We want a small racing drone that's flown by live video: four rotors, 150 mm class (motor to motor across the diagonal). Club pilots buy these from our dealers, crash them every weekend and come back for spares, so a broken corner has to be changed with hand tools and without taking the main boards out. We'd build 2,000 a year. It sells without battery and hand transmitter at around 190 euros, so materials and labour should stay near 75.

It must fly under 250 g with the customer's own pack: up to 80 g, 2S to 4S (16.8 V at most), XT30 plug. On 3S I want thrust of at least 3.5 times flying weight and 80 km/h. Video is 5.8 GHz at 25 mW. People swap parts, so keep to what the trade uses: 19 mm micro camera with M2 side screws, boards on a 30.5 mm square with M3, motors on four M2 on a 12 mm circle, propellers with a 5 mm bore under an M5 nut, 8 mm across flats. The camera tilts by hand from level to at least 40 degrees up. Each corner needs coloured lights that show from above and below. The dealer's box leaves 55 mm of height, antennas included, pack off.

Size the structure for 3 N of thrust at each corner, 20 N from the strapped pack, and a 30 N tug when someone unplugs it. It flies in dry weather over grass and dust. The motors must stop from the transmitter, and also when the signal is lost. In house we have moulding presses, lathes, mills, routers, printers, a press brake and a board line. Outside we have the usual people for casting, die-cutting, heat treatment, grinding and anodising, plus the model and electronics catalogues.

The designer's answer:

**What 250 g asks of each rotor**

At the mass limit, 3.5 times weight is 0.25 × 9.81 × 3.5 / 4 = 2.15 N a rotor. I aim for 2.3 N and size the structure for the 3 N given. My mass estimate is 136 g dry, so 216 g with the heaviest pack. Hover then takes 0.53 N a rotor.

**Three-inch propellers on a 150 mm diagonal**

The motors sit 75 mm from the centre, 106 mm apart along each side. A 76.2 mm propeller leaves 30 mm between discs and 4.4 mm between the blade circle and the frame's standoffs. A four-inch propeller sweeps 50.8 mm, but the standoffs' faces are only 42.5 mm from the motor axis. A 2.5-inch one clears easily, but needs about 40 W of ideal power for 2.3 N against 33 W.

At about half efficiency, 33 W becomes 67 W at the shaft. The motor gives 9.55 / 3500 = 2.7 mN·m per ampere, so 27 mN·m at its 10 A peak. Then 67 / 0.027 is about 2,480 rad/s, or 24,000 rpm. Free speed on 3S is 3500 × 11.1 = 38,850 rpm, which leaves room for the voltage lost in the winding. Hover needs about 6 mN·m against 16 mN·m lasting.

The blades have 3.5 inches (89 mm) of pitch. At 24,000 rpm that is 36 m/s, against 22 m/s for 80 km/h.

**Corners that are meant to be replaced**

A single cross-shaped plate is the simplest frame. It would be 126 mm square, and one broken corner would mean stripping the whole craft. I use four separate arms, clamped between a bottom plate and a deck. Each is held by a frame screw at a standoff and forked round the board-stack screw. With the frame screw out and the stack screw loosened, the arm pulls outward while the boards stay put. It is flat, so turning it over makes the other hand: one spare fits all four corners.

Plates and arms are phenolic laminate, routed from sheet. A moulded frame would need large tools for 2,000 a year. Carbon plate is much stiffer and stronger, but it costs more, conducts beside open solder pads and shadows the antennas. The price aim decides for phenolic, and the arm pays for it.

The arm is 8 × 4 mm, with 40 mm from the plates' edge to the motor. Thrust gives 3 × 40 / 21.3 = 5.6 MPa. At about 120 MPa the arm breaks at 120 × 21.3 / 40 = 64 N at the motor, so it will break in hard crashes. With a modulus of 7 GPa its tip stiffness is about 14 N/mm. Under 15 g of motor and propeller that rings near 150 Hz, just below hover speed at about 190 Hz. A 6 mm arm would only move this to about 280 Hz, into racing throttle.

**Pack below, antennas above**

A pack on the roof would sit where the antennas leave. I hang it under the bottom plate on a 15 mm strap, which crosses in a 17 mm lane between the arm roots. Two 3 mm rubber strips keep it 1.35 mm off the screw heads. The craft therefore lands on its pack, and a dented lithium pack can burn. So a tray goes under it in the same strap, which lies in a notch on each side. The tray is 60 × 32 mm, routed from 2 mm PA6 sheet, which bends before it cracks, and weighs about 4 g. It has yet to be proved by drop tests; 34 g is left for all additions.

With 20 N on one strip, the plate spans 12.7 mm between the arm roots at the strip's middle: 20 × 12.7 / 8 = 32 N·mm on an 8 × 1.5 mm section, or 11 MPa. When the pack hangs from the strap, 20 N bends the 25 mm wide bridge between screws 30.5 mm apart: 20 × 30.5 / 4 = 153 N·mm, or 16 MPa.

The 36 mm long video dipole, standing on a roof at 36 mm, would reach 72 mm. It lies back at 6.5 degrees instead. The receiver antenna's tip is then the highest point, at about 52 mm. That counts the tray and the strap wound round it, which take 4.5 mm under the rubber strips with the pack off.

**Boards in a 20 mm bay**

Four separate speed controllers would have to share the arms with the lights. One 36 mm board drives all four motors, with the flight controller above it on silicone grommets. The lower board stands on brass nuts pressed into the deck, so the stack screws tighten from below with nothing to hold. The video transmitter is taped under the roof. Both boards share one outline and are etched and reflowed on our line.

Four motors draw 24 A lasting, and the boards and lights add about 0.5 A. The XT30 carries 30 A lasting and 40 A peak. At the motors' own 10 A the peak would be 40.5 A, so the controllers hold each motor to 9.8 A: 4 × 9.8 + 0.5 = 39.7 A. That takes 2% off the thrust and leaves 2.25 N a rotor. The plug still has almost no margin when all four motors are at their limit: 0.3 A, or 0.8% of their current. The error of the current limits has to be worked out, and the limits lowered to cover it. Each motor has its own current limit, so a 4S pack does not raise the peak. A 25 V capacitor sits across the supply.

Cells are flown down to about 3.3 V, so 6.6 V for a 2S pack. A video transmitter that needs 7 V would lose the picture first. This one runs on the flight controller's 5 V, and a fourth wire in its lead takes the pack's voltage through to the camera.

The plug hangs under the deck's tail, with a cable tie in the waist of its grip. A 30 N tug acts 3.35 mm below the deck's middle. At the neck beside the lead window 10.7 mm of width is left, which gives 25 MPa in bending and 2 MPa in tension.

**A motor that holds its propeller down**

Each motor is a direct-drive outrunner. We buy wound stators, magnets and bearings, and make the metal parts. Base and cap are turned and milled in aluminium 7075-T6, and the flux ring is turned in mild steel. The shaft is stainless 420, turned, hardened and ground. Air passes through eight holes in the cap and windows in the base, and the bearings are shielded against dust.

Thrust goes from hub to nut, cap, shaft, clip, shim and lower bearing, then through the base and four M2 screws into the arm. The shaft's press fit alone joins it to the cap. Clockwise rotors have left-hand threads, so running tightens every nut. That costs us a second cap.

Propellers are moulded in PA6, two hands. It fills blades that thin to 0.8 mm at the tip, and they bend before they crack. The bore is reamed to 5.0 mm and centres on a 4.98 mm land.

**Aiming the camera**

Two routed cheeks stand in slots of deck and roof, 20 mm apart. That takes the 19 mm camera and two 0.5 mm fibre washers. Tightening the M2 side screws holds the angle. Downward the lens meets a cross spacer at −4 degrees; upward it meets the roof's nose at 48. The spacer is the same turned aluminium standoff as the four posts.

**Lights and leads along the arm**

Each arm has a light board above and one below, joined by a pin header beside the arm. The upper one sits 1.5 mm above the arm, and the three 1.4 mm motor leads run underneath. The pair slides on from the side and is taped at both ends. The camera and transmitter leads have slack to plug in with the roof lifted 25 mm.

**Building it and changing an arm**

Arms go between bottom plate and deck first, then standoffs, motors, speed controller, plug and lights. The flight controller, camera nose, roof, tray with its strap, and propellers follow. To change an arm, take off the pack and the tray, cut the arm's two tape wraps, peel the lower light board from its foam pad, slide the lights off and undo four motor screws and the frame screw. Then loosen the stack screw. The motor stays on its leads.

**Check against the brief**

Three changes that I ask for in this text are missing from the model, the plugs in the motor leads, the sleeves on the battery leads and the lowered current limits, and all three must be in before it is released.

- 150 mm diagonal: met, 2 × 75 mm.
- Under 250 g: met on the estimate, 216 g before the plugs and sleeves, which must stay within the 34 g left; to be weighed.
- 3.5 times weight: 4 × 2.25 / (0.216 × 9.81) = 4.2 calculated, and 3.7 if the additions bring the craft to 250 g, both before the current limits are lowered. At 250 g that may take at most 4% off the thrust; to be tested.
- 80 km/h: to be tested.
- XT30, and packs up to 4S: met for the lasting current, 24.5 A against the plug's 30 A. The peak isn't shown, since 39.7 A against its 40 A allows for no error in the limits; to be measured at the plug once they are lowered. 2S: still open, since only 6.6 − 5 = 1.6 V is left for the 5 V converter when the pack is flown down. The pack's sag at full throttle and the converter's own drop have to be worked out against that; to be tested on 2S.
- 25 mW at 5.8 GHz: met by the bought transmitter.
- Camera, board, motor and propeller interfaces: met, 19 mm with M2 side screws, M3 on 30.5 mm, four M2 on a 12 mm circle, and a 5.0 mm bore under an M5 nut, 8 mm across flats.
- Tilt from level to 40 degrees: met, −4 to 48. Holding by friction is to be tested.
- Lights above and below: met, two LEDs on each face of each arm.
- 55 mm height: met, about 52 mm with the tray and its strap, pack off.
- Corner changed with the boards in place: met for an arm or a propeller. Missed for a motor: its leads are soldered to the speed controller under the flight controller, which has to come off. Its three leads need plugs outside the boards; their place and weight have to be worked out. New lights leave the boards in place too, but their four wires are soldered to the upper light board. Whether a soldering iron counts as a hand tool is still to be asked of the buyer.
- 3 N thrust: met in the arm, 5.6 MPa against about 120. The grip of the shaft's press fit has to be worked out at its least interference, then proved by a pull test. 20 N from the pack: met, 16 MPa against about 120.
- 30 N tug: met in the deck, 27 MPa against about 120. The tie's hold in the plug's 0.4 mm waist is to be tested.
- Grass and dust: to be tested.
- Motor stop and signal loss: provided in the controllers; to be tested.
- 75 euros: not costed; materials and labour at 2,000 a year have to be added up before release. Phenolic sheet, one arm for four corners, one standoff for five places and shared board outlines serve it.

The main weak spot is the arm, which breaks at about 64 N and rings near hover speed. Balanced bells and the grommets reduce what reaches the gyro. If flight tests still show shake, the same outline in carbon plate is the way out, at a higher price. There is also no fuse or main switch, as usual on racers, since a blown fuse would stop all four motors in the air; pulling the plug isolates the craft. A crash can short the battery leads and start a fire, so both need a tough sleeve from plug to board, checked in the same drop tests as the tray. This need is missed so far: the black lead has only 0.2 mm to spare beside the capacitor, so the sleeve's wall and the room for it have to be worked out.

design.py (build123d, millimetres) builds the pieces and their assembly, and ends with product, the parts list, where each made piece names the folder of its shop programs. Its other words: bodies: what moves as one, the first standing still; joins: how the copies of a body hold; joints: a tree, each at 0 in the pose drawn; holds_by: the pair that keeps a setting, or hand, or load; flexible: thin and springy; stops: copies that meet at the end of a range; cables: drawn only; order: each copy with the way it comes from, and how far; show: about six seconds of the product at work; in_place: wound, tied or threaded where it sits; yearly: how many are made in a year; spec: the ratings, loads, sizes and flows of such a product; drives: what moves each axis; tools: tool points with their payload; balances: it walks, flies, swims or balances. Part 1 of 2:

FILE: design.py
import functools
import math

from build123d import *


# 150 mm FPV racing quadcopter. The nose points to -y. Corners 1 to 4: front right, front left, rear left, rear right.

# ---- Frame
MOTOR_RADIUS = 75
ARM_ANGLES = (225, 315, 45, 135)
CLOCKWISE = (True, False, True, False)
BLADE_ANGLES = (185, 48, 229, 1)
PLATE_T, ARM_T, ARM_W = 1.5, 4, 8
ROOT_W, ROOT_END = 6.5, 33  # the root widens to one side, round the standoff's screw
LANE = 17  # free for the battery strap, between the front and the rear arm roots
PAD_R, PAD_NOTCH_R, PAD_NOTCH_AT, PAD_RELIEF_D = 10, 3.5, 11, 5
M2_CLEAR, M3_CLEAR, SMALL_HOLE = 2.2, 3.2, 3
M3_HEAD_H = 1.65
STANDOFF_D, STANDOFF_L, STANDOFF_THREAD, M3_CORE = 4.6, 20, 6.5, 2.5
STANDOFF_X, STANDOFF_Y, EAR_R = 20, 22.8, 2.9
STACK = 30.5  # M3 flight stack standard
GRIP_PAD, GRIP_PAD_T, GRIP_PAD_Y = (24, 8, 2), 3, 13  # two strips keep the battery off the screw heads
Z_BOTTOM = GRIP_PAD_T + 4.5  # the tray and two turns of its strap lie under the grip pads
Z_ARM = Z_BOTTOM + PLATE_T
Z_DECK = Z_ARM + ARM_T
Z_BAY = Z_DECK + PLATE_T
Z_TOP = Z_BAY + STANDOFF_L
Z_ROOF = Z_TOP + PLATE_T
# Outlines are bands laid round discs (x, y, radius), anticlockwise; a negative radius is a hollow. The left half, at +x, is given.
TOP_OUTLINE = [(0, -35.3, 6), (9.6, -33.8, 2.8), (19.4, -30.7, -4.8), (STANDOFF_X, -STANDOFF_Y, EAR_R), (23.3, -15.3, -4.5),
               (58.8, 2, -40), (STANDOFF_X, STANDOFF_Y, EAR_R), (0, 27.4, -12)]
EARS = [(19.9, -24.6, 3.4), (22.6, -21.9, 3.5), (21.5, -10.1, -4), (21.5, 10.1, -4), (22.6, 21.9, 3.5), (19.9, 24.6, 3.4)]
DECK_OUTLINE = [(7.5, -33.7, 4.3), (16.4, -30.4, -2.4), *EARS, (12.6, 26.6, -3), (9.7, 38.6, 3), (10, 41, 2)]
BOTTOM_OUTLINE = [(7, -26, -8), *EARS, (7, 26, -8)]  # front and rear edges
NOSE_SLOT = [(0, -37.6, 1), (6.4, -34.3, 0.9), (6.4, -33, 0.9), (0, -33.6, -1.5)]
NOSE_HOLE_PITCH, NOSE_HOLE_Y = 6.4, -27.3
SLOT_W, SIDE_SLOT_X, SIDE_SLOT_Y, SIDE_SLOT_L = 1.6, 13.1, -4.5, 15
STRAP_W, STRAP_T, STRAP_BRIDGE, STRAP_SLOT_W = 15, 1.2, 25, 3  # the battery hangs below; its strap goes round the middle of the bottom plate
TRAY, TRAY_T, TRAY_NOTCH = (32, 60, 3), 2, 8  # under the battery, in the same strap
DECK_WINDOW, DECK_WINDOW_Y = (13, 7), -27
LEAD_WINDOW, LEAD_WINDOW_AT, TAIL_TIE_HOLE = (8.5, 7), (1, 25.2), 2.6
COAX_HOLE_D, COAX_HOLE_Y, TIE_X, TIE_Y = 5, 8.4, 5.3, 11.9
WHIP_X, WHIP_Y = 16.2, 9.8

# ---- Camera bay (y, z)
PIVOT_Y, PIVOT_Z = -40.5, 24.6
TAB_Y, TAB_L = -28.9, 5
TAB_SLOT = (TAB_L + 1, SLOT_W)  # its round ends pinch the corners of the tab
CHEEK_NIP = 0.04  # each shoulder stands so far beyond the standoffs, and the top screws clamp the cheeks
CHEEK_X = (STANDOFF_L + PLATE_T) / 2
CHEEK_REAR, CHEEK_STEP, CHEEK_CHIN = -23.5, -38.2, 11.9
CHEEK_CORNERS = [(CHEEK_REAR, Z_BAY - CHEEK_NIP, 0.5), (CHEEK_REAR, Z_TOP + CHEEK_NIP, 0.5), (-35, Z_TOP + CHEEK_NIP, 1), (-40.6, 27.4, 3), (-52.6, 25.4, 2), (-55.4, 19.2, 2),
                 (-48.6, CHEEK_CHIN, 1.5), (CHEEK_STEP, CHEEK_CHIN, 1), (CHEEK_STEP, Z_BAY - CHEEK_NIP, 0.8)]
CHEEK_WINDOW_D, CHEEK_WINDOW_Y = 10, -30.4
ARC_SLOT_R, ARC_SLOT_FROM, ARC_SLOT_TO = 11.5, 198, 230
SPACER_Y = PIVOT_Y + ARC_SLOT_R * math.cos(math.radians(ARC_SLOT_TO))
SPACER_Z = PIVOT_Z + ARC_SLOT_R * math.sin(math.radians(ARC_SLOT_TO))
CAMERA_W, CAMERA_H, CAMERA_BLOCK, CAMERA_FACE, CAMERA_BACK, CAMERA_BOARD_T = 19, 18, 13.6, -2, 4, 1  # 19 mm micro camera standard
CAMERA_EAR_D, CAMERA_THREAD = 4.6, 4.6  # depth
LENS_D, LENS_FRONT, LENS_REAR, LENS_NECK_D, LENS_HOLDER_D, LENS_HOLDER_END, GLASS_D = 12, 11.7, 7.2, 9, 12.6, 5.8, 9.6
LENS_NECK_END, LENS_FLUTES, FLUTE_D, FLUTE_L, PUPIL_D = LENS_REAR - 0.5, 18, 0.9, 1.8, 3.4
CAMERA_SOCKET, CAMERA_SOCKET_Z = (12, 4.2, 2.9), 7
FIBRE_D, FIBRE_T = 5, (STANDOFF_L - CAMERA_W) / 2
TILT_RANGE = [-4, 48]

# ---- Motor 1306, heights from the face of the arm
MOTOR_D, BASE_H, MOTOR_PCD = 18, 2.7, 12  # four M2 on 12 mm, the 13xx motor standard
BASE_WINDOW_D, BASE_WINDOW_AT, BASE_NOTCH_W, BASE_NOTCH_H = 4.6, 6, 4.8, 1.6  # windows
TUBE_D, TUBE_SHOULDER_D, TUBE_BORE, TUBE_TOP, SEAT_LEAD = 6.2, 7, 4.2, 11, 0.1
BEARING_BORE, BEARING_D, BEARING_W, BEARING_LOW = 2, 5, 2, 0.2  # MR52ZZ in the narrow width W2
BEARING_SEAT_D = BEARING_D - 0.006  # K7
INNER_RING_D, SHIELD_BORE, BALL_D, BALL_PCD = 3, 3.1, 0.8, 3.4
STATOR_D, STATOR_H, STATOR_Z, TEETH = 13, 6, 3.8, 9
YOKE_D, SHOE_D, TOOTH_W, SLOT_OPENING = 7.8, 11.8, 1.3, 1
COIL_FROM, COIL_TO, COIL_WIDTHS, COIL_END, TAIL_D, TAIL_AT = 4, 5.5, (2.7, 3.8), 0.8, 0.8, 5.4
POLES, AIR_GAP, MAGNET_ARC, GLUE_GAP = 12, 0.2, 24, 0.03
RING_Z, RING_H, RING_BORE, RING_EDGE = 3, 8, 16.2, 0.15
RING_TOP = RING_Z + RING_H
CAP_BAND, CAP_TOP, CAP_TOP_D, CAP_SEAT, CAP_SEAT_D = 12.2, 13.1, 15.6, 14, 8.4
CAP_SPIGOT, CAP_SPIGOT_D, CAP_RECESS_D, CAP_BORE_TOP = STATOR_Z + STATOR_H, RING_BORE + 0.06, 14.6, 19
CASTLE_Z, POCKET_ARC = CAP_SPIGOT - 0.8, MAGNET_ARC + 0.4  # the spigot ends in twelve teeth, which space the magnets
COLLAR_D, COLLAR_T = 2.9, 0.6  # the shaft is pressed in by its collar, until that meets the cap
SHIM_D, SHIM_T, END_PLAY = 3, 0.3, 0.1  # the shim is picked from 0.2, 0.3 and 0.4, for 0.05 to 0.15 of end play
CAP_CEILING = TUBE_TOP + COLLAR_T
VENTS, VENT_D, VENT_PCD = 8, 2.6, 11.6
STUB_D, STUB_PITCH, STUB_TOP, STUB_THREAD, STUB_LEAD = 5, 0.8, 25.5, 6.5, 0.5  # M5 propeller shaft
HAND_MARK_D = 1.6  # a dimple in the end of a left-hand stub
PRESS, SLIP, EDGE = 0.02, 0.01, 0.2  # the shaft is s6 in the H7 bore of the cap, and that fit carries the thrust
GROOVE_D, GROOVE_W, CLIP_T = 1.5, 0.5, 0.4  # DIN 6799 1.5
GROOVE_TOP = BEARING_LOW - SHIM_T - END_PLAY - CLIP_T + GROOVE_W
SHAFT_LOW, SHAFT_TOP = -1.4, 17.6

# ---- Propeller of the 3052 class; its chord line has 3.5 inch of pitch. Nylon, which fills the thin blades. Heights from the underside of the hub
PROP_D, BLADES, HUB_D, HUB_H, DRAFT = 76.2, 3, 10.6, 6.3, 1
HUB_BORE, STUB_FIT = 5, 0.02  # the reamed bore centres on the plain land of the stub
# Station along the blade; leading edge y, z; trailing edge y, z; depth of the section
BLADE_ROWS = [(2, 3.9, 4.7, -3, 1.1, 2.8), (6, 4.9, 5.8, -4.2, 0.5, 2.1), (11, 5.4, 6.9, -5.4, 0.3, 1.6), (16, 5.3, 7.1, -5.8, 0.5, 1.35),
              (22, 4.9, 6.8, -5.7, 1, 1.15), (28, 4.1, 6.2, -5.4, 1.4, 1), (33.5, 3.1, 5.4, -5, 1.8, 0.9), (36.2, 2.4, 4.8, -4.8, 1.7, 0.85),
              (39, 1.6, 3.9, -6.6, 0.6, 0.8)]
AEROFOIL = [(0, 0), (0.03, 0.36), (0.1, 0.72), (0.22, 0.96), (0.36, 1), (0.6, 0.85), (0.82, 0.5), (1, 0)]  # share of the chord, share of the depth
CAMBER, BLADE_EDGE, TIP_R = 0.04, 0.45, 4.5
NUT_FLANGE_D, NUT_AF, NUT_HEX_TOP, NUT_CROWN_D, NUT_H, NUT_RING_D, NUT_RING_H = 10.6, 8, 3.3, 7.6, 5, 6.2, 1.2

# ---- Boards
BOARD, BOARD_T, BOARD_R = 36, 1.6, 2.7
STACK_NUT_D, STACK_NUT_H, STACK_NUT_HOLE, STACK_NUT_SHANK = 5.5, 3, 4.2, 1.4  # M3 broaching standoff
STACK_SPACER_D, STACK_SPACER_H = 5, 5
DAMPER_D, DAMPER_HOLE, DAMPER_LIP = 6, 4, 1  # the flight controller floats in four M3 silicone grommets
Z_ESC = Z_BAY + STACK_NUT_H
Z_FC = Z_ESC + BOARD_T + STACK_SPACER_H + DAMPER_LIP
PHASE_PAD_X, PHASE_PITCH = 16, 4.1
PHASE_PAD_YS = [PHASE_PITCH * (k + 0.5) for k in range(3)]
SOLDER_JOINT = (2.2, 2.8, 1.6)
LAMP_PAD_XS, LAMP_PAD_Y = [6.6 + 1.4 * k for k in range(4)], 16.2
VIDEO_PAD_XS, VIDEO_PAD_Y = [-0.5 - 1.5 * k for k in range(4)], 16.2
HARNESS_WAYS, HARNESS_Y, HARNESS_SOCKET = 8, -15, (10, 4.3, 2.9)  # JST SH, side entry
HARNESS_PLUG, PLUG_GRIP = (8.4, 3, 1.8), (9, 1.6, 2.6)
SIDE_SOCKET, SIDE_SOCKET_X = (4.3, 13, 2.9), 14.9  # JST SH, 11 ways, side entry
PLUG_Y, PLUG_SIZE, PLUG_PITCH, PLUG_CUP, PLUG_CUP_D, PLUG_KEY_R = 33, (10.2, 11.2, 5.2), 5, 2, 2.6, 2.2  # XT30, under the tail
PLUG_WAIST_AT, PLUG_WAIST_W, PLUG_WAIST_DEPTH = 2.6, 2.5, 0.4  # the tie lies in the waist of its grip, and stops it both ways
PLUG_Z, CUP_SLEEVE_T, CUP_SLEEVE_L = Z_DECK - PLUG_SIZE[2] / 2, 0.3, 3
BATTERY_PAD_X, BATTERY_PAD_Y = 2.9, 14.6
CAN_D, CAN_L, CAN_X, CAN_Y, CAN_PITCH, CAN_LEG_D, CAN_PAD_Y = 6.3, 11, -5, 20.5, 2.5, 0.5, 16.5
TIE_W, TIE_T, TIE_HEAD = 2.4, 0.9, (4, 4, 3)
TAIL_TIE_X, TAIL_TIE_Y = PLUG_SIZE[0] / 2 - PLUG_WAIST_DEPTH, PLUG_Y + PLUG_WAIST_AT
VTX_SIZE, VTX_Y, VTX_PAD, FOAM_T = (18, 19, 3), -5.5, (16, 17, 1), 0.5
VTX_SOCKET, VTX_SOCKET_X, VIDEO_SOCKET = (6, 4.3, 2.9), 5.1, (6, 4.3, 2.9)  # JST SH, 4 ways aft and 4 ways for the camera
Z_VTX = Z_TOP - FOAM_T - VTX_SIZE[2]
VTX_FRONT, VTX_REAR, VTX_MIDDLE = VTX_Y - VTX_SIZE[1] / 2, VTX_Y + VTX_SIZE[1] / 2, Z_VTX + VTX_SIZE[2] / 2

# ---- Arm lamps, along the arm from the middle of the frame
LAMP_AT, LAMP_L, LAMP_W, LAMP_T = 50.7, 21.4, 7.9, 0.8
LAMP_TAB_W, LAMP_TAB_END, HEADER_Y, HEADER_PITCH, HEADER_PIN, HEADER_HOLE, HEADER_BLOCK = 6, 6.5, -5.4, 1.27, 0.4, 0.65, (5.1, 2.1, 1.6)
LED_SIZE, LED_H, LED_PITCH, LED_WINDOW_D = 5, 1.6, 7.9, 4
LAMP_WIRE_X, LAMP_WIRE_PITCH, LAMP_PAD = -9.2, 1.4, (20, 7, 1)
Z_UPPER_LAMP, Z_LOWER_LAMP = Z_BAY, Z_ARM - FOAM_T
WRAP_T = 0.25
# Station; underside and top of what the tape goes round; radius of its upper corners
INNER_WRAP = [(36.6, Z_ARM, 17.6, 2.2), (39.6, Z_LOWER_LAMP - LAMP_T, 16.7, 1.6), (42, Z_LOWER_LAMP - LAMP_T, 16.3, 1), (43.9, Z_LOWER_LAMP - LAMP_T, Z_UPPER_LAMP + LAMP_T, 0.2)]
OUTER_WRAP = [(57.5, Z_LOWER_LAMP - LAMP_T, Z_UPPER_LAMP + LAMP_T, 0.2), (61.5, Z_LOWER_LAMP - LAMP_T, Z_UPPER_LAMP + LAMP_T, 0.2), (62.8, Z_ARM - 0.2, 14.8, 1.2), (64.6, Z_ARM, 14.6, 1.4)]

# ---- Antennas and wire
COAX_D, BOOT_D, COAX_BEND, COAX_TURN, BOOT_END = 1.5, 3, 3.3, 13.3, 2
DIPOLE_SWING, DIPOLE_RISE, DIPOLE_L, RADIATOR_D, RADIATOR_L = 21.5, 6.5, 36, 0.6, 7.5
DIPOLE_SLEEVE = [(5, 1.4), (9, 1.5), (10, 2.2), (22.5, 2.2), (24, 1.4), (DIPOLE_L - RADIATOR_L, 1.3)]  # along the dipole, radius
WHIP_D, WHIP_WAY = 1.5, [(-WHIP_X, WHIP_Y, Z_ROOF + 1), (-WHIP_X, 13.6, 43.5), (-16, 21, 46.9), (-15, 29, 48.9), (-14, 35.8, 51.1)]
WHIP_CORE_D, WHIP_HOLE = 0.4, 0.6  # its core is soldered through the flight controller
GROMMET_D, GROMMET_LIP, GROMMET_BORE = 4.3, 0.6, 1.6  # it slides along the antenna when the top plate is lifted
PHASE_D, SIGNAL_D, LAMP_WIRE_D, BATTERY_D = 1.4, 0.7, 0.9, 2.2  # silicone wire: 24, 30, 28 and 16 AWG

FOOT = (Align.CENTER, Align.CENTER, Align.MIN)
CORNERS = [(-1, -1), (1, -1), (1, 1), (-1, 1)]
STANDOFFS = [(a * STANDOFF_X, b * STANDOFF_Y) for a, b in CORNERS]
STACK_HOLES = [(a * STACK / 2, b * STACK / 2) for a, b in CORNERS]


def both_halves(half):
    return half + [(-x, y, r) for x, y, r in reversed(half) if x]


def band(discs):
    """The face inside a band that is laid round discs."""
    runs = []
    for (x0, y0, r0), (x1, y1, r1) in zip(discs, discs[1:] + discs[:1]):
        heading = math.atan2(y1 - y0, x1 - x0) - math.asin((r1 - r0) / math.hypot(x1 - x0, y1 - y0))
        along, out = Vector(math.cos(heading), math.sin(heading)), Vector(math.sin(heading), -math.cos(heading))
        runs.append((Vector(x0, y0) + out * r0, Vector(x1, y1) + out * r1, along))
    edges = []
    for (start, end, along), following in zip(runs, runs[1:] + runs[:1]):
        edges += [Edge.make_line(start, end), Edge.make_tangent_arc(end, along, following[0])]
    return Face(Wire(edges))


def half_section(points):
    """The face (radius, z) from which a round piece is revolved."""
    return Face(Wire.make_polygon([(r, 0, z) for r, z in points]))


def nearest(vertices, x, y):
    return vertices.sort_by_distance((x, y, 0))[0]


# ---------------------------------------------------------------- Frame

def make_arm():
    standoff = ((STANDOFF_X + STANDOFF_Y) / math.sqrt(2), (STANDOFF_Y - STANDOFF_X) / math.sqrt(2))
    half, root, stack = ARM_W / 2, LANE / math.sqrt(2), STACK / math.sqrt(2)
    with BuildPart() as arm:
        with BuildSketch() as plan:
            # The root is cut off along the strap's lane
            Polygon((root + half, -half), (MOTOR_RADIUS, -half), (MOTOR_RADIUS, half), (ROOT_END + 2, half), (ROOT_END - 2, ROOT_W),
                    (18, ROOT_W), (12, half), (root - half, half), align=None)
            for x, y in ((ROOT_END + 2, half), (ROOT_END - 2, ROOT_W), (18, ROOT_W), (12, half)):
                fillet(nearest(plan.vertices(), x, y), 4)
            with Locations((MOTOR_RADIUS, 0)):
                Circle(PAD_R)
                with PolarLocations(PAD_NOTCH_AT, 3, -90, 270):
                    Circle(PAD_NOTCH_R, mode=Mode.SUBTRACT)
            on_pad = [v for v in plan.vertices() if abs(math.hypot(v.X - MOTOR_RADIUS, v.Y) - PAD_R) < 0.01]
            fillet([v for v in on_pad if v.X > MOTOR_RADIUS - half], 0.8)
            fillet([nearest(plan.vertices(), MOTOR_RADIUS - PAD_R, side * half) for side in (1, -1)], 1.5)
            with Locations((MOTOR_RADIUS, 0)):
                Circle(PAD_RELIEF_D / 2, mode=Mode.SUBTRACT)
                with PolarLocations(MOTOR_PCD / 2, 4, 45):
                    Circle(M2_CLEAR / 2, mode=Mode.SUBTRACT)
            with Locations(standoff):
                Circle(M3_CLEAR / 2, mode=Mode.SUBTRACT)
            # A fork round the stack screw, so that a broken arm pulls out with the boards in place
            SlotCenterPoint((stack / 2, 0), (stack, 0), M3_CLEAR, mode=Mode.SUBTRACT)
            fillet([nearest(plan.vertices(), root - y, y) for y in (half, M3_CLEAR / 2, -M3_CLEAR / 2, -half)], 0.5)
        extrude(amount=ARM_T)
    return arm.part


def make_bottom_plate():
    with BuildPart() as plate:
        with BuildSketch():
            add(band(both_halves(BOTTOM_OUTLINE)))
            with Locations(*STANDOFFS, *STACK_HOLES):
                Circle(M3_CLEAR / 2, mode=Mode.SUBTRACT)
            with GridLocations(STRAP_BRIDGE + STRAP_SLOT_W, 0, 2, 1):
                RectangleRounded(STRAP_SLOT_W, LANE, 1, mode=Mode.SUBTRACT)
        extrude(amount=PLATE_T)
    return plate.part


def make_deck():
    with BuildPart() as plate:
        with BuildSketch():
            add(band(both_halves(DECK_OUTLINE)))
            with Locations(*STANDOFFS):
                Circle(M3_CLEAR / 2, mode=Mode.SUBTRACT)
            with Locations(*STACK_HOLES):
                Circle(STACK_NUT_HOLE / 2, mode=Mode.SUBTRACT)
            with Locations((CHEEK_X, TAB_Y), (-CHEEK_X, TAB_Y)):
                SlotOverall(*TAB_SLOT, rotation=90, mode=Mode.SUBTRACT)
            with Locations(LEAD_WINDOW_AT):
                RectangleRounded(*LEAD_WINDOW, 2, mode=Mode.SUBTRACT)
            with Locations((0, TAIL_TIE_Y)), GridLocations(2 * TAIL_TIE_X + TIE_T, 0, 2, 1):
                Circle(TAIL_TIE_HOLE / 2, mode=Mode.SUBTRACT)
            with Locations((0, DECK_WINDOW_Y)):
                RectangleRounded(*DECK_WINDOW, 2, mode=Mode.SUBTRACT)
        extrude(amount=PLATE_T)
    return plate.part


def make_top_plate():
    with BuildPart() as plate:
        with BuildSketch():
            add(band(both_halves(TOP_OUTLINE)))
            add(band(both_halves(NOSE_SLOT)), mode=Mode.SUBTRACT)
            with Locations(*STANDOFFS):
                Circle(M3_CLEAR / 2, mode=Mode.SUBTRACT)
            with Locations(*STACK_HOLES, *[(k * NOSE_HOLE_PITCH, NOSE_HOLE_Y) for k in (-1, 0, 1)],
                           (WHIP_X, WHIP_Y), (-WHIP_X, WHIP_Y), (TIE_X, TIE_Y), (-TIE_X, TIE_Y)):
                Circle(SMALL_HOLE / 2, mode=Mode.SUBTRACT)
            with Locations((0, COAX_HOLE_Y)):
                Circle(COAX_HOLE_D / 2, mode=Mode.SUBTRACT)
            with Locations((SIDE_SLOT_X, SIDE_SLOT_Y), (-SIDE_SLOT_X, SIDE_SLOT_Y)):
                SlotOverall(SIDE_SLOT_L, SLOT_W, rotation=90, mode=Mode.SUBTRACT)
            with Locations((CHEEK_X, TAB_Y), (-CHEEK_X, TAB_Y)):
                SlotOverall(*TAB_SLOT, rotation=90, mode=Mode.SUBTRACT)
        extrude(amount=PLATE_T)
    return plate.part


def make_camera_cheek():
    """Drawn flat: its x is the frame's y, and its y the frame's z."""
    with BuildPart() as cheek:
        with BuildSketch() as side:
            Polygon(*[c[:2] for c in CHEEK_CORNERS], align=None)
            for y, z, radius in CHEEK_CORNERS:
                fillet(nearest(side.vertices(), y, z), radius)
            with Locations((TAB_Y, (Z_BAY + Z_TOP) / 2)):
                Rectangle(TAB_L, STANDOFF_L + 2 * PLATE_T)
                with GridLocations(TAB_L + SLOT_W, STANDOFF_L + 2 * CHEEK_NIP, 2, 2):  # cutter reliefs at the roots of the tabs
                    Circle(SLOT_W / 2, mode=Mode.SUBTRACT)
            with Locations((CHEEK_WINDOW_Y, PIVOT_Z)):
                Circle(CHEEK_WINDOW_D / 2, mode=Mode.SUBTRACT)
            with Locations((PIVOT_Y, PIVOT_Z)):
                Circle(M2_CLEAR / 2, mode=Mode.SUBTRACT)
            with BuildLine(mode=Mode.PRIVATE):
                arc = CenterArc((PIVOT_Y, PIVOT_Z), ARC_SLOT_R, ARC_SLOT_FROM, ARC_SLOT_TO - ARC_SLOT_FROM)
            SlotArc(arc, M3_CLEAR, mode=Mode.SUBTRACT)
        extrude(amount=PLATE_T)
    return cheek.part


def make_standoff():
    r, thread, core, end = STANDOFF_D / 2, 1.5, M3_CORE / 2, STANDOFF_L
    with BuildPart() as standoff:
        revolve(half_section([(thread, 0), (r - EDGE, 0), (r, EDGE), (r, end - EDGE), (r - EDGE, end), (thread, end), (thread, end - STANDOFF_THREAD),
                              (core, end - STANDOFF_THREAD), (core, STANDOFF_THREAD), (thread, STANDOFF_THREAD)]), Axis.Z)
    return standoff.part


def make_stack_nut():
    """Its knurled shank cuts into the deck, so that the stack screw is tightened from below with nothing to hold."""
    with BuildPart() as nut:
        Cylinder(STACK_NUT_D / 2, STACK_NUT_H, align=FOOT)
        chamfer(nut.edges().sort_by(Axis.Z)[-1], EDGE)
        with BuildSketch():
            Circle(STACK_NUT_HOLE / 2 + 0.04)
        extrude(amount=-STACK_NUT_SHANK)
        chamfer(nut.edges().sort_by(Axis.Z)[0], EDGE)
        Hole(1.5)
    return nut.part


def ring(outside, bore, height):
    with BuildPart() as plain:
        Cylinder(outside / 2, height, align=FOOT)
        Hole(bore / 2)
    return plain.part


def make_stack_spacer():
    return ring(STACK_SPACER_D, M3_CLEAR, STACK_SPACER_H)


def grommet(bore, neck, outside, panel, lip):
    with BuildPart() as rubber:
        revolve(half_section([(bore / 2, -lip), (outside / 2, -lip), (outside / 2, 0), (neck / 2, 0), (neck / 2, panel), (outside / 2, panel), (outside / 2, panel + lip),
                              (bore / 2, panel + lip)]), Axis.Z)
        fillet([rubber.edges().filter_by(GeomType.CIRCLE).group_by(Axis.Z)[end].sort_by(SortBy.RADIUS)[-1] for end in (0, -1)], 0.45)
    return rubber.part


def make_board_damper():
    return grommet(3.1, DAMPER_HOLE, DAMPER_D, BOARD_T, DAMPER_LIP)


def make_battery_strap():
    """Without a battery it is wound flat, twice round the bridge of the bottom plate and the tray, with its end tucked in on top."""
    half = (PLATE_T + GRIP_PAD_T + TRAY_T) / 2
    first, second, lap = [(STRAP_BRIDGE / 2 + lift, half + lift) for lift in (STRAP_T / 2 + k * (STRAP_T + 0.1) for k in range(3))]
    turns = [corner for (x, z), above in ((first, second), (second, lap)) for corner in ((x, z), (x, -z), (-x, -z), (-x, above[1]))]
    with BuildPart() as strap:
        with BuildSketch(Plane.XZ):
            with BuildLine():
                FilletPolyline((1 - STRAP_BRIDGE / 2, first[1]), *turns, (5 - STRAP_BRIDGE / 2, lap[1]), radius=STRAP_T / 2 + 0.1)
            trace(line_width=STRAP_T)
        extrude(amount=STRAP_W / 2, both=True)
    return strap.part


def make_battery_tray():
    """It takes the landings for the battery; the strap lies in its notches."""
    with BuildPart() as tray:
        with BuildSketch():
            RectangleRounded(*TRAY)
            with GridLocations(STRAP_BRIDGE + TRAY_NOTCH, 0, 2, 1):
                RectangleRounded(TRAY_NOTCH, LANE, 1, mode=Mode.SUBTRACT)
        extrude(amount=TRAY_T)
    return tray.part


def make_fibre_washer():
    return ring(FIBRE_D, M2_CLEAR, FIBRE_T)


# ---------------------------------------------------------------- Screws and nuts

def make_button_screw(length):
    """ISO 7380 M3."""
    with BuildPart() as screw:
        with BuildSketch(Plane.XZ):
            with BuildLine():
                Polyline((1.3, M3_HEAD_H), (0, M3_HEAD_H), (0, -length), (1.15, -length), (1.5, 0.35 - length), (1.5, 0), (2.85, 0), (2.85, 0.25))
                RadiusArc((2.85, 0.25), (1.3, M3_HEAD_H), -2.6)
            make_face()
        revolve(axis=Axis.Z)
        with BuildSketch(Plane.XY.offset(M3_HEAD_H)):
            RegularPolygon(1, 6, major_radius=False)
        extrude(amount=-1.1, mode=Mode.SUBTRACT)
    return screw.part


def make_cap_screw(length):
    """ISO 4762 M2."""
    with BuildPart() as screw:
        revolve(half_section([(0, -length), (0.75, -length), (1, 0.25 - length), (1, 0), (1.9, 0), (1.9, 1.8), (1.7, 2), (0, 2)]), Axis.Z)
        with BuildSketch(Plane.XY.offset(2)):
            RegularPolygon(0.75, 6, major_radius=False)
        extrude(amount=-1.1, mode=Mode.SUBTRACT)
    return screw.part


def make_pan_screw(length):
    """ISO 7045 M2."""
    with BuildPart() as screw:
        Cylinder(2, 1.6, align=FOOT)
        fillet(screw.edges().sort_by(Axis.Z)[-1], 0.9)
        revolve(half_section([(0, -length), (0.75, -length), (1, 0.25 - length), (1, 0), (0, 0)]), Axis.Z)
        with BuildSketch(Plane.XY.offset(1.6)):
            Rectangle(2, 0.5)
            Rectangle(0.5, 2)
        extrude(amount=-0.9, mode=Mode.SUBTRACT)
    return screw.part


def make_board_nut():
    """ISO 10511 M3."""
    with BuildPart() as nut:
        with BuildSketch():
            RegularPolygon(2.75, 6, major_radius=False)
        extrude(amount=2.4)
        revolve(half_section([(1.5, 0), (2.7, 0), (3.3, 0.35), (3.3, 2.05), (2.7, 2.4), (1.5, 2.4)]), Axis.Z, mode=Mode.INTERSECT)
        revolve(half_section([(1.5, 2.4), (2.6, 2.4), (2.6, 3.6), (2.2, 4), (1.5, 4)]), Axis.Z)
    return nut.part


def make_prop_nut():
    bore, crown, seat = STUB_D / 2, NUT_CROWN_D / 2, NUT_H - NUT_RING_H
    with BuildPart() as nut:
        with BuildSketch():
            RegularPolygon(NUT_AF / 2, 6, major_radius=False)
        extrude(amount=NUT_HEX_TOP)
        revolve(half_section([(bore, 0), (5, 0), (5, NUT_HEX_TOP - 0.7), (crown + 0.1, NUT_HEX_TOP), (bore, NUT_HEX_TOP)]), Axis.Z, mode=Mode.INTERSECT)
        revolve(half_section([(bore, 0), (NUT_FLANGE_D / 2, 0), (NUT_FLANGE_D / 2, 0.6), (crown, 1.3), (crown, NUT_H), (NUT_RING_D / 2, NUT_H),
                              (NUT_RING_D / 2, seat), (bore, seat)]), Axis.Z)
        fillet(nut.edges().filter_by(GeomType.CIRCLE).group_by(Axis.Z)[-1].sort_by(SortBy.RADIUS)[-1], 0.6)
    return nut.part


def make_nut_ring():
    return ring(NUT_RING_D, STUB_D, NUT_RING_H - 0.1)


# ---------------------------------------------------------------- Motor

def make_motor_base():
    r, tube, seat, bore = MOTOR_D / 2, TUBE_D / 2, BEARING_SEAT_D / 2, TUBE_BORE / 2
    with BuildPart() as base:
        revolve(half_section([(seat + SEAT_LEAD, 0), (r - EDGE, 0), (r, EDGE), (r, BASE_H), (TUBE_SHOULDER_D / 2, BASE_H), (TUBE_SHOULDER_D / 2, STATOR_Z),
                              (tube, STATOR_Z), (tube, TUBE_TOP - EDGE), (tube - EDGE, TUBE_TOP), (seat + SEAT_LEAD, TUBE_TOP), (seat, TUBE_TOP - SEAT_LEAD),
                              (seat, TUBE_TOP - BEARING_W), (bore, TUBE_TOP - BEARING_W), (bore, BEARING_LOW + BEARING_W), (seat, BEARING_LOW + BEARING_W),
                              (seat, SEAT_LEAD)]), Axis.Z)
        with BuildSketch():  # notches for air; the leads leave by one
            with PolarLocations(BASE_WINDOW_AT + MOTOR_D / 4, 4):
                SlotCenterToCenter(MOTOR_D / 2, BASE_NOTCH_W)
        extrude(amount=BASE_NOTCH_H, mode=Mode.SUBTRACT)
        with BuildSketch():
            with PolarLocations(BASE_WINDOW_AT, 4):
                Circle(BASE_WINDOW_D / 2)
            with PolarLocations(MOTOR_PCD / 2, 4, 45):  # M2
                Circle(1)
        extrude(amount=BASE_H, mode=Mode.SUBTRACT)
    return base.part


def make_stator_core():
    with BuildPart() as core:
        with BuildSketch():
            Circle(STATOR_D / 2)
            Circle(SHOE_D / 2, mode=Mode.SUBTRACT)
            with PolarLocations(STATOR_D / 2, TEETH):
                Rectangle(2, SLOT_OPENING, mode=Mode.SUBTRACT)
            with PolarLocations((YOKE_D + SHOE_D) / 4, TEETH, 180):
                Rectangle((SHOE_D - YOKE_D) / 2 + 0.4, TOOTH_W)
            Circle(YOKE_D / 2)
            Circle(TUBE_D / 2 + GLUE_GAP, mode=Mode.SUBTRACT)
        extrude(amount=STATOR_H)
    return core.part


def make_winding():
    """Nine coils, the wires that link them, and three tails for the leads."""
    with BuildPart(mode=Mode.PRIVATE) as coil:
        for at, width in zip((COIL_FROM, COIL_TO), COIL_WIDTHS):
            with BuildSketch(Plane.YZ.offset(at)):
                with Locations((0, STATOR_H / 2)):
                    RectangleRounded(width, STATOR_H + 2 * COIL_END, 1.1)
        loft()
        Box(STATOR_D, TOOTH_W, STATOR_H, align=FOOT, mode=Mode.SUBTRACT)
    with BuildPart() as winding:
        with PolarLocations(0, TEETH, 180):
            add(coil.part)
        with BuildSketch(Plane.XY.offset(-COIL_END + 0.1)):
            Circle(COIL_TO - 0.1)
            Circle(COIL_FROM + 0.5, mode=Mode.SUBTRACT)
        extrude(amount=0.4)
        with Locations(*[(-TAIL_AT, k * (PHASE_D + 0.05), 0.3 - STATOR_Z) for k in (-1, 0, 1)]):
            Cylinder(TAIL_D / 2, STATOR_Z - COIL_END + 0.1, align=FOOT)
    return winding.part


def make_outer_ring():
    with BuildPart() as outer:
        revolve(half_section([(SHIELD_BORE / 2, 0.15), (2.15, 0.15), (2.15, 0), (BEARING_D / 2, 0), (BEARING_D / 2, BEARING_W), (2.15, BEARING_W),
                              (2.15, BEARING_W - 0.15), (SHIELD_BORE / 2, BEARING_W - 0.15)]), Axis.Z)
        with Locations((0, 0, BEARING_W / 2)):
            Torus(BALL_PCD / 2, BALL_D / 2)
    return outer.part


def make_inner_ring():
    with BuildPart() as inner:
        add(ring(INNER_RING_D, BEARING_BORE, BEARING_W))
        with Locations((0, 0, BEARING_W / 2)):
            Torus(BALL_PCD / 2, BALL_D / 2 + 0.02, mode=Mode.SUBTRACT)
    return inner.part


def make_shim():
    return ring(SHIM_D, BEARING_BORE + 0.05, SHIM_T)


def make_clip():
    """DIN 6799 1.5."""
    with BuildPart() as clip:
        with BuildSketch():
            Circle(2)
            Circle(GROOVE_D / 2, mode=Mode.SUBTRACT)
            Polygon((0, -0.64), (2, -0.64), (2, 0.64), (0, 0.64), align=None, mode=Mode.SUBTRACT)
        extrude(amount=CLIP_T)
    return clip.part


def make_shaft():
    run, fit, groove = (BEARING_BORE - SLIP) / 2, (BEARING_BORE + PRESS) / 2, GROOVE_D / 2
    with BuildPart() as shaft:
        revolve(half_section([(0, SHAFT_LOW), (run - EDGE, SHAFT_LOW), (run, SHAFT_LOW + EDGE), (run, GROOVE_TOP - GROOVE_W), (groove, GROOVE_TOP - GROOVE_W),
                              (groove, GROOVE_TOP), (run, GROOVE_TOP), (run, TUBE_TOP), (COLLAR_D / 2, TUBE_TOP), (COLLAR_D / 2, CAP_CEILING), (fit, CAP_CEILING),
                              (fit, SHAFT_TOP - EDGE), (fit - EDGE, SHAFT_TOP), (0, SHAFT_TOP)]), Axis.Z)
    return shaft.part


def make_flux_ring():
    with BuildPart() as flux:
        Cylinder(MOTOR_D / 2, RING_H, align=FOOT)
        Hole(RING_BORE / 2)
        chamfer(flux.edges().filter_by(GeomType.CIRCLE), RING_EDGE)
    return flux.part


def make_magnet():
    inside, outside = STATOR_D / 2 + AIR_GAP, RING_BORE / 2 - GLUE_GAP
    with BuildPart() as magnet:
        revolve(half_section([(inside, 0), (outside, 0), (outside, STATOR_H), (inside, STATOR_H)]), Axis.Z, MAGNET_ARC)
    return magnet.part


def make_bell_cap(left_hand):
    # Each finished bell is spun, and trimmed to 0.01 g mm with balancing putty in its recess; the putty is left out
    r, spigot, recess, stub, bore = MOTOR_D / 2, CAP_SPIGOT_D / 2, CAP_RECESS_D / 2, (STUB_D - STUB_FIT) / 2, BEARING_BORE / 2
    with BuildPart() as cap:
        revolve(half_section([(0, CAP_BORE_TOP + 0.6), (bore, CAP_BORE_TOP), (bore, CAP_CEILING + SEAT_LEAD), (bore + SEAT_LEAD, CAP_CEILING),
                              (recess, CAP_CEILING), (recess, CASTLE_Z),
                              (spigot - EDGE, CASTLE_Z), (spigot, CASTLE_Z + EDGE), (spigot, RING_TOP), (r, RING_TOP), (r, CAP_BAND), (CAP_TOP_D / 2, CAP_TOP),
                              (CAP_SEAT_D / 2, CAP_TOP), (CAP_SEAT_D / 2, CAP_SEAT), (stub, CAP_SEAT), (stub, STUB_TOP - STUB_LEAD), (stub - STUB_LEAD, STUB_TOP),
                              (0, STUB_TOP)]), Axis.Z)
        with BuildSketch(Plane.XY.offset(CAP_TOP)):
            with PolarLocations(VENT_PCD / 2, VENTS):
                Circle(VENT_D / 2)
        extrude(amount=CAP_CEILING - CAP_TOP, mode=Mode.SUBTRACT)
        with BuildSketch(Plane.XY.offset(CASTLE_Z)):  # a pocket for the end of each magnet
            flank = r * math.tan(math.radians(POCKET_ARC / 2))
            with PolarLocations(0, POLES):
                Polygon((recess - 1, -flank * (recess - 1) / r), (r, -flank), (r, flank), (recess - 1, flank * (recess - 1) / r), align=None)
        extrude(amount=CAP_SPIGOT - CASTLE_Z, mode=Mode.SUBTRACT)
        if left_hand:
            revolve(half_section([(0, STUB_TOP - HAND_MARK_D / 2), (HAND_MARK_D / 2, STUB_TOP), (0, STUB_TOP)]), Axis.Z, mode=Mode.SUBTRACT)
    return cap.part


# ---------------------------------------------------------------- Propeller

def blade_line(row, side):
    """Points from the leading to the trailing edge: the upper face (side 1), the lower (-1) or the camber line (0)."""
    x, lead_y, lead_z, trail_y, trail_z, depth = row
    chord = math.hypot(lead_y - trail_y, lead_z - trail_z)
    return [Vector(x, lead_y + (trail_y - lead_y) * s,
                   lead_z + (trail_z - lead_z) * s + 4 * CAMBER * chord * s * (1 - s) + side * (BLADE_EDGE + (depth - BLADE_EDGE) * share) / 2) for s, share in AEROFOIL]


def blade_curve(row, side):
    return Edge.make_spline(blade_line(row, side), parameters=[s for s, _ in AEROFOIL])


def blade_section(row):
    """An aerofoil with a round nose and a round tail."""
    upper, middle, lower, bulge = *(blade_line(row, side) for side in (1, 0, -1)), Vector(0, BLADE_EDGE / 3, 0)
    return Face(Wire([blade_curve(row, 1), Edge.make_three_point_arc(upper[-1], middle[-1] - bulge, lower[-1]),
                      blade_curve(row, -1), Edge.make_three_point_arc(lower[0], middle[0] + bulge, upper[0])]))


@functools.cache
def make_propeller_ccw():
    lean = HUB_H / 2 * math.tan(math.radians(DRAFT))
    with BuildPart(mode=Mode.PRIVATE) as blade:
        loft([blade_section(row) for row in BLADE_ROWS])
        with BuildSketch(Plane.XY.offset(-HUB_H)) as plan:  # the raked tip
            Polygon((0, -8), (PROP_D, -8), (PROP_D, -7), (PROP_D / 2 + 1.4, -1.4), (PROP_D / 2 - 9, 8), (0, 8), align=None)
            Circle(PROP_D / 2, mode=Mode.INTERSECT)
            fillet(nearest(plan.vertices(), PROP_D / 2, 0), TIP_R)
        extrude(amount=3 * HUB_H, mode=Mode.INTERSECT)
    with BuildPart() as propeller:
        revolve(half_section([(0, 0), (HUB_D / 2 - lean, 0), (HUB_D / 2, HUB_H / 2), (HUB_D / 2 - lean, HUB_H), (0, HUB_H)]), Axis.Z)
        with PolarLocations(0, BLADES):
            add(blade.part)
        Hole(HUB_BORE / 2)
    return propeller.part


def make_propeller_cw():
    with BuildPart() as propeller:
        add(make_propeller_ccw())
        mirror(about=Plane.XZ, mode=Mode.REPLACE)
    return propeller.part


# ---------------------------------------------------------------- Boards and lamps

def stack_board(hole):
    """The speed controller and the flight controller have one outline."""
    with BuildPart() as board:
        with BuildSketch():
            RectangleRounded(BOARD, BOARD, BOARD_R)
            with Locations(*STACK_HOLES):
                Circle(hole / 2, mode=Mode.SUBTRACT)
        extrude(amount=BOARD_T)
    return board.part


def make_speed_controller():
    return stack_board(M3_CLEAR)


def make_flight_controller():
    with BuildPart() as board:
        add(stack_board(DAMPER_HOLE))
        with Locations((-WHIP_X, WHIP_Y)):
            Hole(WHIP_HOLE / 2)
    return board.part


def make_solder_joint():
    """The bead on a motor pad, with the lead's bare end in it."""
    with BuildPart() as bead:
        Box(*SOLDER_JOINT, align=FOOT)
        fillet(bead.edges().filter_by(Axis.Z) + bead.edges().group_by(Axis.Z)[-1], 1)
    return bead.part


def make_lamp_board():
    """The upper and the lower board have one outline; the lower lies end for end, face down."""
    with BuildPart() as board:
        with BuildSketch() as plan:
            Rectangle(LAMP_L, LAMP_W)
            Rectangle(LAMP_TAB_W, LAMP_TAB_END, align=(Align.CENTER, Align.MAX))
            fillet(plan.vertices(), 0.6)
            with Locations((0, HEADER_Y)), GridLocations(HEADER_PITCH, 0, 4, 1):
                Circle(HEADER_HOLE / 2, mode=Mode.SUBTRACT)
        extrude(amount=LAMP_T)
    return board.part


def make_led():
    with BuildPart() as led:
        Box(LED_SIZE, LED_SIZE, LED_H, align=FOOT)
        with GridLocations(1.7, LED_SIZE, 3, 2):
            Box(1, 0.5, 0.8, align=FOOT)
        with Locations((0, 0, LED_H)):
            Hole(LED_WINDOW_D / 2, 0.1)
    return led.part


def make_header_pin():
    with BuildPart() as pin:
        Box(HEADER_PIN, HEADER_PIN, Z_UPPER_LAMP - Z_LOWER_LAMP + 2 * LAMP_T + 1, align=FOOT)
    return pin.part


def make_header_block():
    with BuildPart() as block:
        Box(*HEADER_BLOCK, align=FOOT)
        chamfer(block.edges().filter_by(Axis.Z), 0.25)
        with GridLocations(HEADER_PITCH, 0, 4, 1):
            Box(HEADER_PIN, HEADER_PIN, HEADER_BLOCK[2], align=FOOT, mode=Mode.SUBTRACT)
    return block.part


def pad(outline, thickness):
    with BuildPart() as sheet:
        with BuildSketch():
            RectangleRounded(*outline)
        extrude(amount=thickness)
    return sheet.part


def make_lamp_pad():
    return pad(LAMP_PAD, FOAM_T)


def make_grip_pad():
    return pad(GRIP_PAD, GRIP_PAD_T)


def wrap_section(row, grow):
    x, low, high, radius = row
    half, lower_r = ARM_W / 2 + 0.03, 0.1
    return Plane.YZ.offset(x) * band([(half - lower_r, low + lower_r, lower_r + grow), (half - radius, high - radius, radius + grow),
                                      (radius - half, high - radius, radius + grow), (lower_r - half, low + lower_r, lower_r + grow)])


def make_wrap(rows):
    with BuildPart() as wrap:
        loft([wrap_section(row, WRAP_T) for row in rows], ruled=True)
        loft([wrap_section(row, 0) for row in rows], ruled=True, mode=Mode.SUBTRACT)
    return wrap.part


def make_side_socket():
    depth, width, height = SIDE_SOCKET
    with BuildPart() as socket:
        Box(*SIDE_SOCKET, align=FOOT)
        with Locations((depth / 2 - HARNESS_PLUG[1], 0, height / 2)):
            Box(HARNESS_PLUG[1], width - 1.6, HARNESS_PLUG[2], align=(Align.MIN, Align.CENTER, Align.CENTER), mode=Mode.SUBTRACT)
            with GridLocations(0, 1, 1, 11):
                Box(2.2, 0.2, 0.6, align=(Align.MIN, Align.CENTER, Align.CENTER))
    return socket.part


def make_harness_socket():
    with BuildPart() as socket:
        Box(*HARNESS_SOCKET, align=FOOT)
        with Locations((0, (HARNESS_PLUG[1] - HARNESS_SOCKET[1]) / 2, HARNESS_SOCKET[2] / 2)):
            Box(HARNESS_PLUG[0] + 0.04, HARNESS_PLUG[1], HARNESS_PLUG[2] - 0.04, mode=Mode.SUBTRACT)
    return socket.part


def make_harness_plug():
    """Its origin is the middle of the socket's mouth."""
    with BuildPart() as plug:
        Box(*HARNESS_PLUG, align=(Align.CENTER, Align.MIN, Align.CENTER))
        Box(*PLUG_GRIP, align=(Align.CENTER, Align.MAX, Align.CENTER))
    return plug.part


def make_battery_plug():
    width, length, height = PLUG_SIZE
    with BuildPart() as plug:
        with BuildSketch(Plane.XZ) as face:
            Rectangle(width, height)
            fillet(face.vertices().group_by(Axis.X)[0], PLUG_KEY_R)  # the round side is the key
        extrude(amount=-length)
        with BuildSketch(Plane.XZ.offset(-length)):
            offset(face.sketch_local, -0.6, kind=Kind.INTERSECTION)
            with GridLocations(PLUG_PITCH, 0, 2, 1):
                Circle(1, mode=Mode.SUBTRACT)
        extrude(amount=6, mode=Mode.SUBTRACT)
        with BuildSketch(Plane.XZ.offset(-PLUG_WAIST_AT)):
            Rectangle(width, height)
            add(offset(face.sketch_local, -PLUG_WAIST_DEPTH, kind=Kind.INTERSECTION, mode=Mode.PRIVATE), mode=Mode.SUBTRACT)
        extrude(amount=PLUG_WAIST_W / 2, both=True, mode=Mode.SUBTRACT)
        with BuildSketch(Plane.XZ):
            with GridLocations(PLUG_PITCH, 0, 2, 1):
                Circle(PLUG_CUP_D / 2)
        extrude(amount=PLUG_CUP)
    return plug.part


def make_cup_sleeve():
    return ring(PLUG_CUP_D + 2 * CUP_SLEEVE_T, PLUG_CUP_D, CUP_SLEEVE_L)


def make_capacitor():
    drop, reach = Z_BAY + CAN_D / 2 - (Z_ESC - CAN_LEG_D / 2), CAN_Y - CAN_PAD_Y + 0.8
    with BuildPart() as can:
        Cylinder(CAN_D / 2, CAN_L, rotation=(-90, 0, 0), align=FOOT)
        fillet(can.edges().filter_by(GeomType.CIRCLE), 0.5)
        with BuildSketch(Plane.XZ):
            with Locations((0, -drop)), GridLocations(CAN_PITCH, 0, 2, 1):
                Circle(CAN_LEG_D / 2)
        extrude(amount=reach)
    return can.part


def make_tie(discs, head_at):
    """A cable tie, pulled tight round discs (x, z, radius)."""
    with BuildPart() as tie:
        with BuildSketch(Plane.XZ):
            add(band([(x, z, r + TIE_T) for x, z, r in discs]))
            add(band(discs), mode=Mode.SUBTRACT)
        extrude(amount=TIE_W / 2, both=True)
        with Locations((head_at[0], 0, head_at[1])):
            Box(*TIE_HEAD, align=(Align.CENTER, Align.CENTER, Align.MAX))
    return tie.part


def make_antenna_tie():
    x, r = TIE_X - SMALL_HOLE / 2 + 0.5, 0.15
    return make_tie([(x, Z_TOP + r, r), (x, Z_ROOF + 0.6, r), (0, Z_ROOF + BOOT_D / 2, BOOT_D / 2), (-x, Z_ROOF + 0.6, r), (-x, Z_TOP + r, r)], (-2, Z_TOP - 0.1))


def make_tail_tie():
    x, r, key, low = TAIL_TIE_X, 0.05, PLUG_KEY_R - PLUG_WAIST_DEPTH, Z_DECK - PLUG_SIZE[2] + PLUG_WAIST_DEPTH
    return make_tie([(x - r, low + r, r), (x - r, Z_BAY - r, r), (r - x, Z_BAY - r, r), (key - x, low + key, key)], (0, Z_BAY + 0.1 + TIE_HEAD[2]))

# ---------------------------------------------------------------- Camera, video transmitter, antennas

def make_camera():
    """Its origin is the pivot, and it looks along -y."""
    with BuildPart() as camera:
        with BuildSketch(Plane.XZ.offset(-CAMERA_FACE)):
            RectangleRounded(CAMERA_BLOCK, CAMERA_BLOCK, 1.2)
        extrude(amount=CAMERA_FACE - CAMERA_BACK)
        with BuildSketch(Plane.YZ):
            RectangleRounded(CAMERA_EAR_D, CAMERA_EAR_D + 0.6, 1)
        extrude(amount=CAMERA_W / 2, both=True)
        with BuildSketch(Plane.XZ.offset(-CAMERA_BACK)):  # sensor board
            RectangleRounded(CAMERA_W, CAMERA_H, 2)
        extrude(amount=-CAMERA_BOARD_T)
        with BuildSketch(Plane.XZ.offset(-CAMERA_BACK)):  # the bosses that it is screwed to
            with Locations((-7, 6.8), (7, 6.8), (-7, -6.8), (7, -6.8)):
                Circle(1.5)
        extrude(amount=2.5)
        with BuildSketch(Plane.XY):  # holder, lens neck and barrel
            Polygon((0, CAMERA_FACE), (0, 0.8 - LENS_FRONT), (GLASS_D / 2, 0.8 - LENS_FRONT), (GLASS_D / 2, -LENS_FRONT), (LENS_D / 2 - 0.4, -LENS_FRONT),
                    (LENS_D / 2, 0.4 - LENS_FRONT), (LENS_D / 2, -LENS_REAR), (LENS_NECK_D / 2, -LENS_NECK_END), (LENS_NECK_D / 2, -LENS_HOLDER_END),
                    (LENS_HOLDER_D / 2 - 0.8, -LENS_HOLDER_END), (LENS_HOLDER_D / 2, 0.8 - LENS_HOLDER_END), (LENS_HOLDER_D / 2, CAMERA_FACE), align=None)
        revolve(axis=Axis.Y)
        with BuildSketch(Plane.XZ.offset(LENS_NECK_END)):  # flutes, by which the lens is focused
            with PolarLocations(LENS_D / 2 + 0.1, LENS_FLUTES):
                Circle(FLUTE_D / 2)
        extrude(amount=LENS_REAR - LENS_NECK_END + FLUTE_L, mode=Mode.SUBTRACT)
        for side in (1, -1):  # M2
            with BuildSketch(Plane.YZ.offset(side * CAMERA_W / 2)):
                Circle(1)
            extrude(amount=-side * CAMERA_THREAD, mode=Mode.SUBTRACT)
    return camera.part


def make_lens_glass():
    with BuildPart() as glass:
        with BuildSketch():
            with BuildLine():
                Polyline((0, -LENS_FRONT - 0.5), (0, 0.8 - LENS_FRONT), (GLASS_D / 2, 0.8 - LENS_FRONT), (GLASS_D / 2, 0.3 - LENS_FRONT))
                TangentArc((0, -LENS_FRONT - 0.5), (GLASS_D / 2, 0.3 - LENS_FRONT), tangent=(1, 0))
            make_face()
        revolve(axis=Axis.Y)
        with BuildSketch(Plane.XZ.offset(LENS_FRONT + 0.3)):
            Circle(PUPIL_D / 2)
            Circle(PUPIL_D / 2 - 0.3, mode=Mode.SUBTRACT)
        extrude(amount=1, mode=Mode.SUBTRACT)
    return glass.part


def make_camera_socket():
    """With the lead's plug in it."""
    with BuildPart() as socket:
        with Locations((0, CAMERA_BACK + CAMERA_BOARD_T, CAMERA_SOCKET_Z)):
            Box(*CAMERA_SOCKET, align=(Align.CENTER, Align.MIN, Align.CENTER))
        chamfer(socket.edges().group_by(Axis.Y)[-1], 0.3)
    return socket.part


def make_video_transmitter():
    with BuildPart() as unit:
        Box(*VTX_SIZE, align=FOOT)
        fillet(unit.edges().filter_by(Axis.Y), 0.8)
    return unit.part


def make_transmitter_socket(size):
    """With the lead's plug in it."""
    with BuildPart() as socket:
        Box(*size, align=(Align.CENTER, Align.MIN, Align.CENTER))
        chamfer(socket.edges().group_by(Axis.Y)[-1], 0.3)
    return socket.part


def make_transmitter_pad():
    return pad(VTX_PAD, FOAM_T)


COAX_Z, COAX_CREST = Z_ROOF + BOOT_D / 2, COAX_HOLE_Y + COAX_HOLE_D / 2
COAX_SLOPE = math.acos(1 - (COAX_Z - VTX_MIDDLE) / (2 * COAX_BEND))
COAX_MIDDLE = Vector(0, COAX_CREST - COAX_BEND * math.sin(COAX_SLOPE), (COAX_Z + VTX_MIDDLE) / 2)
DIPOLE_WAY = Vector(0, 1, 0).rotate(Axis.X, DIPOLE_RISE).rotate(Axis.Z, DIPOLE_SWING)
DIPOLE_ROOT = Vector(0, COAX_TURN, COAX_Z) + (Vector(0, 1, 0) + DIPOLE_WAY) * 1.1
DIPOLE_PLACE = Plane(DIPOLE_ROOT, z_dir=DIPOLE_WAY).location


def coax_way(length):
    """Up through the top plate, aft along it, and length into the dipole."""
    rising, crest, end = Vector(0, math.cos(COAX_SLOPE), math.sin(COAX_SLOPE)), Vector(0, COAX_CREST, COAX_Z), Vector(0, COAX_TURN, COAX_Z)
    return [Edge.make_tangent_arc(COAX_MIDDLE, rising, crest), Edge.make_line(crest, end), Edge.make_tangent_arc(end, (0, 1, 0), DIPOLE_ROOT),
            Edge.make_line(DIPOLE_ROOT, DIPOLE_ROOT + DIPOLE_WAY * length)]


def swept(edges, d):
    path = Wire(edges)
    return Solid.sweep(Face(Wire.make_circle(d / 2, Plane(edges[0] @ 0, z_dir=edges[0] % 0))), path)


def make_video_antenna():
    """The coaxial lead, whose bared core is the outer half of the dipole."""
    bend = Vector(0, 2 * COAX_MIDDLE.Y - COAX_CREST, VTX_MIDDLE)
    way = [Edge.make_line((0, VTX_REAR, VTX_MIDDLE), bend), Edge.make_tangent_arc(bend, (0, 1, 0), COAX_MIDDLE), *coax_way(DIPOLE_SLEEVE[3][0])]
    with BuildPart() as antenna:
        add(swept(way, COAX_D))
        with Locations(DIPOLE_PLACE * Pos(0, 0, 10)):
            Cylinder(RADIATOR_D / 2, DIPOLE_L - 10, align=FOOT)
    return antenna.part


def make_dipole_sleeve():
    start, feed, end = (DIPOLE_SLEEVE[k][0] for k in (0, 3, -1))
    with BuildPart() as sleeve:
        revolve(half_section([*[(r, z) for z, r in DIPOLE_SLEEVE], (RADIATOR_D / 2, end), (RADIATOR_D / 2, feed), (COAX_D / 2, feed), (COAX_D / 2, start)]), Axis.Z)
    return sleeve.part


def make_antenna_boot():
    with BuildPart() as boot:
        add(swept(coax_way(BOOT_END), BOOT_D))
        add(swept(coax_way(BOOT_END), COAX_D + 0.02), mode=Mode.SUBTRACT)
    return boot.part


def make_receiver_antenna():
    foot = Vector(-WHIP_X, WHIP_Y, Z_FC + BOARD_T)
    with BuildPart() as whip:
        add(swept([Edge.make_line(foot, WHIP_WAY[0]), Edge.make_spline([Vector(p) for p in WHIP_WAY], [Vector(0, 0, 1), Vector(0.15, 0.92, 0.36)])], WHIP_D))
        with Locations(foot):
            Cylinder(WHIP_CORE_D / 2, BOARD_T + 0.8, align=(Align.CENTER, Align.CENTER, Align.MAX))
    return whip.part


def make_grommet():
    return grommet(GROMMET_BORE, SMALL_HOLE, GROMMET_D, PLATE_T, GROMMET_LIP)


# ---------------------------------------------------------------- Places

ARMS = [Rot(0, 0, angle) for angle in ARM_ANGLES]
MOTORS = [arm * Pos(MOTOR_RADIUS, 0, Z_DECK) for arm in ARMS]
ROTORS = [motor * Rot(0, 0, blade - arm) for motor, blade, arm in zip(MOTORS, BLADE_ANGLES, ARM_ANGLES)]
CW_ROTORS, CCW_ROTORS = ROTORS[0::2], ROTORS[1::2]
UPPER_LAMPS = [arm * Pos(LAMP_AT, 0, Z_UPPER_LAMP) for arm in ARMS]
LOWER_LAMPS = [arm * Pos(LAMP_AT, 0, Z_LOWER_LAMP) * Rot(0, 180, 0) for arm in ARMS]
HEADERS = [arm * Pos(LAMP_AT, HEADER_Y) for arm in ARMS]
BEARING_ZS = (BEARING_LOW, TUBE_TOP - BEARING_W)
CAMERA = Pos(0, PIVOT_Y, PIVOT_Z)
FROM_BELOW = Rot(180, 0, 0)
HARNESS_MOUTH = HARNESS_Y - HARNESS_SOCKET[1] / 2
BOARD_TOPS = (Z_ESC + BOARD_T, Z_FC + BOARD_T)

if __name__ == "__main__":
    arm, cheek, standoff, stack_nut, stack_spacer, board_nut = make_arm(), make_camera_cheek(), make_standoff(), make_stack_nut(), make_stack_spacer(), make_board_nut()
    short_screw, frame_screw, stack_screw = make_button_screw(6), make_button_screw(12), make_button_screw(25)
    motor_screw, camera_screw, fibre_washer = make_cap_screw(6), make_pan_screw(6), make_fibre_washer()
    base, core, winding, outer_ring, inner_ring = make_motor_base(), make_stator_core(), make_winding(), make_outer_ring(), make_inner_ring()
    left_cap, right_cap, damper, grip_pad, bead, sleeve = make_bell_cap(True), make_bell_cap(False), make_board_damper(), make_grip_pad(), make_solder_joint(), make_cup_sleeve()
    flux_ring, magnet, shaft, shim, clip = make_flux_ring(), make_magnet(), make_shaft(), make_shim(), make_clip()
    cw, ccw, prop_nut, nut_ring = make_propeller_cw(), make_propeller_ccw(), make_prop_nut(), make_nut_ring()
    lamp_board, led, pin, block, lamp_pad = make_lamp_board(), make_led(), make_header_pin(), make_header_block(), make_lamp_pad()
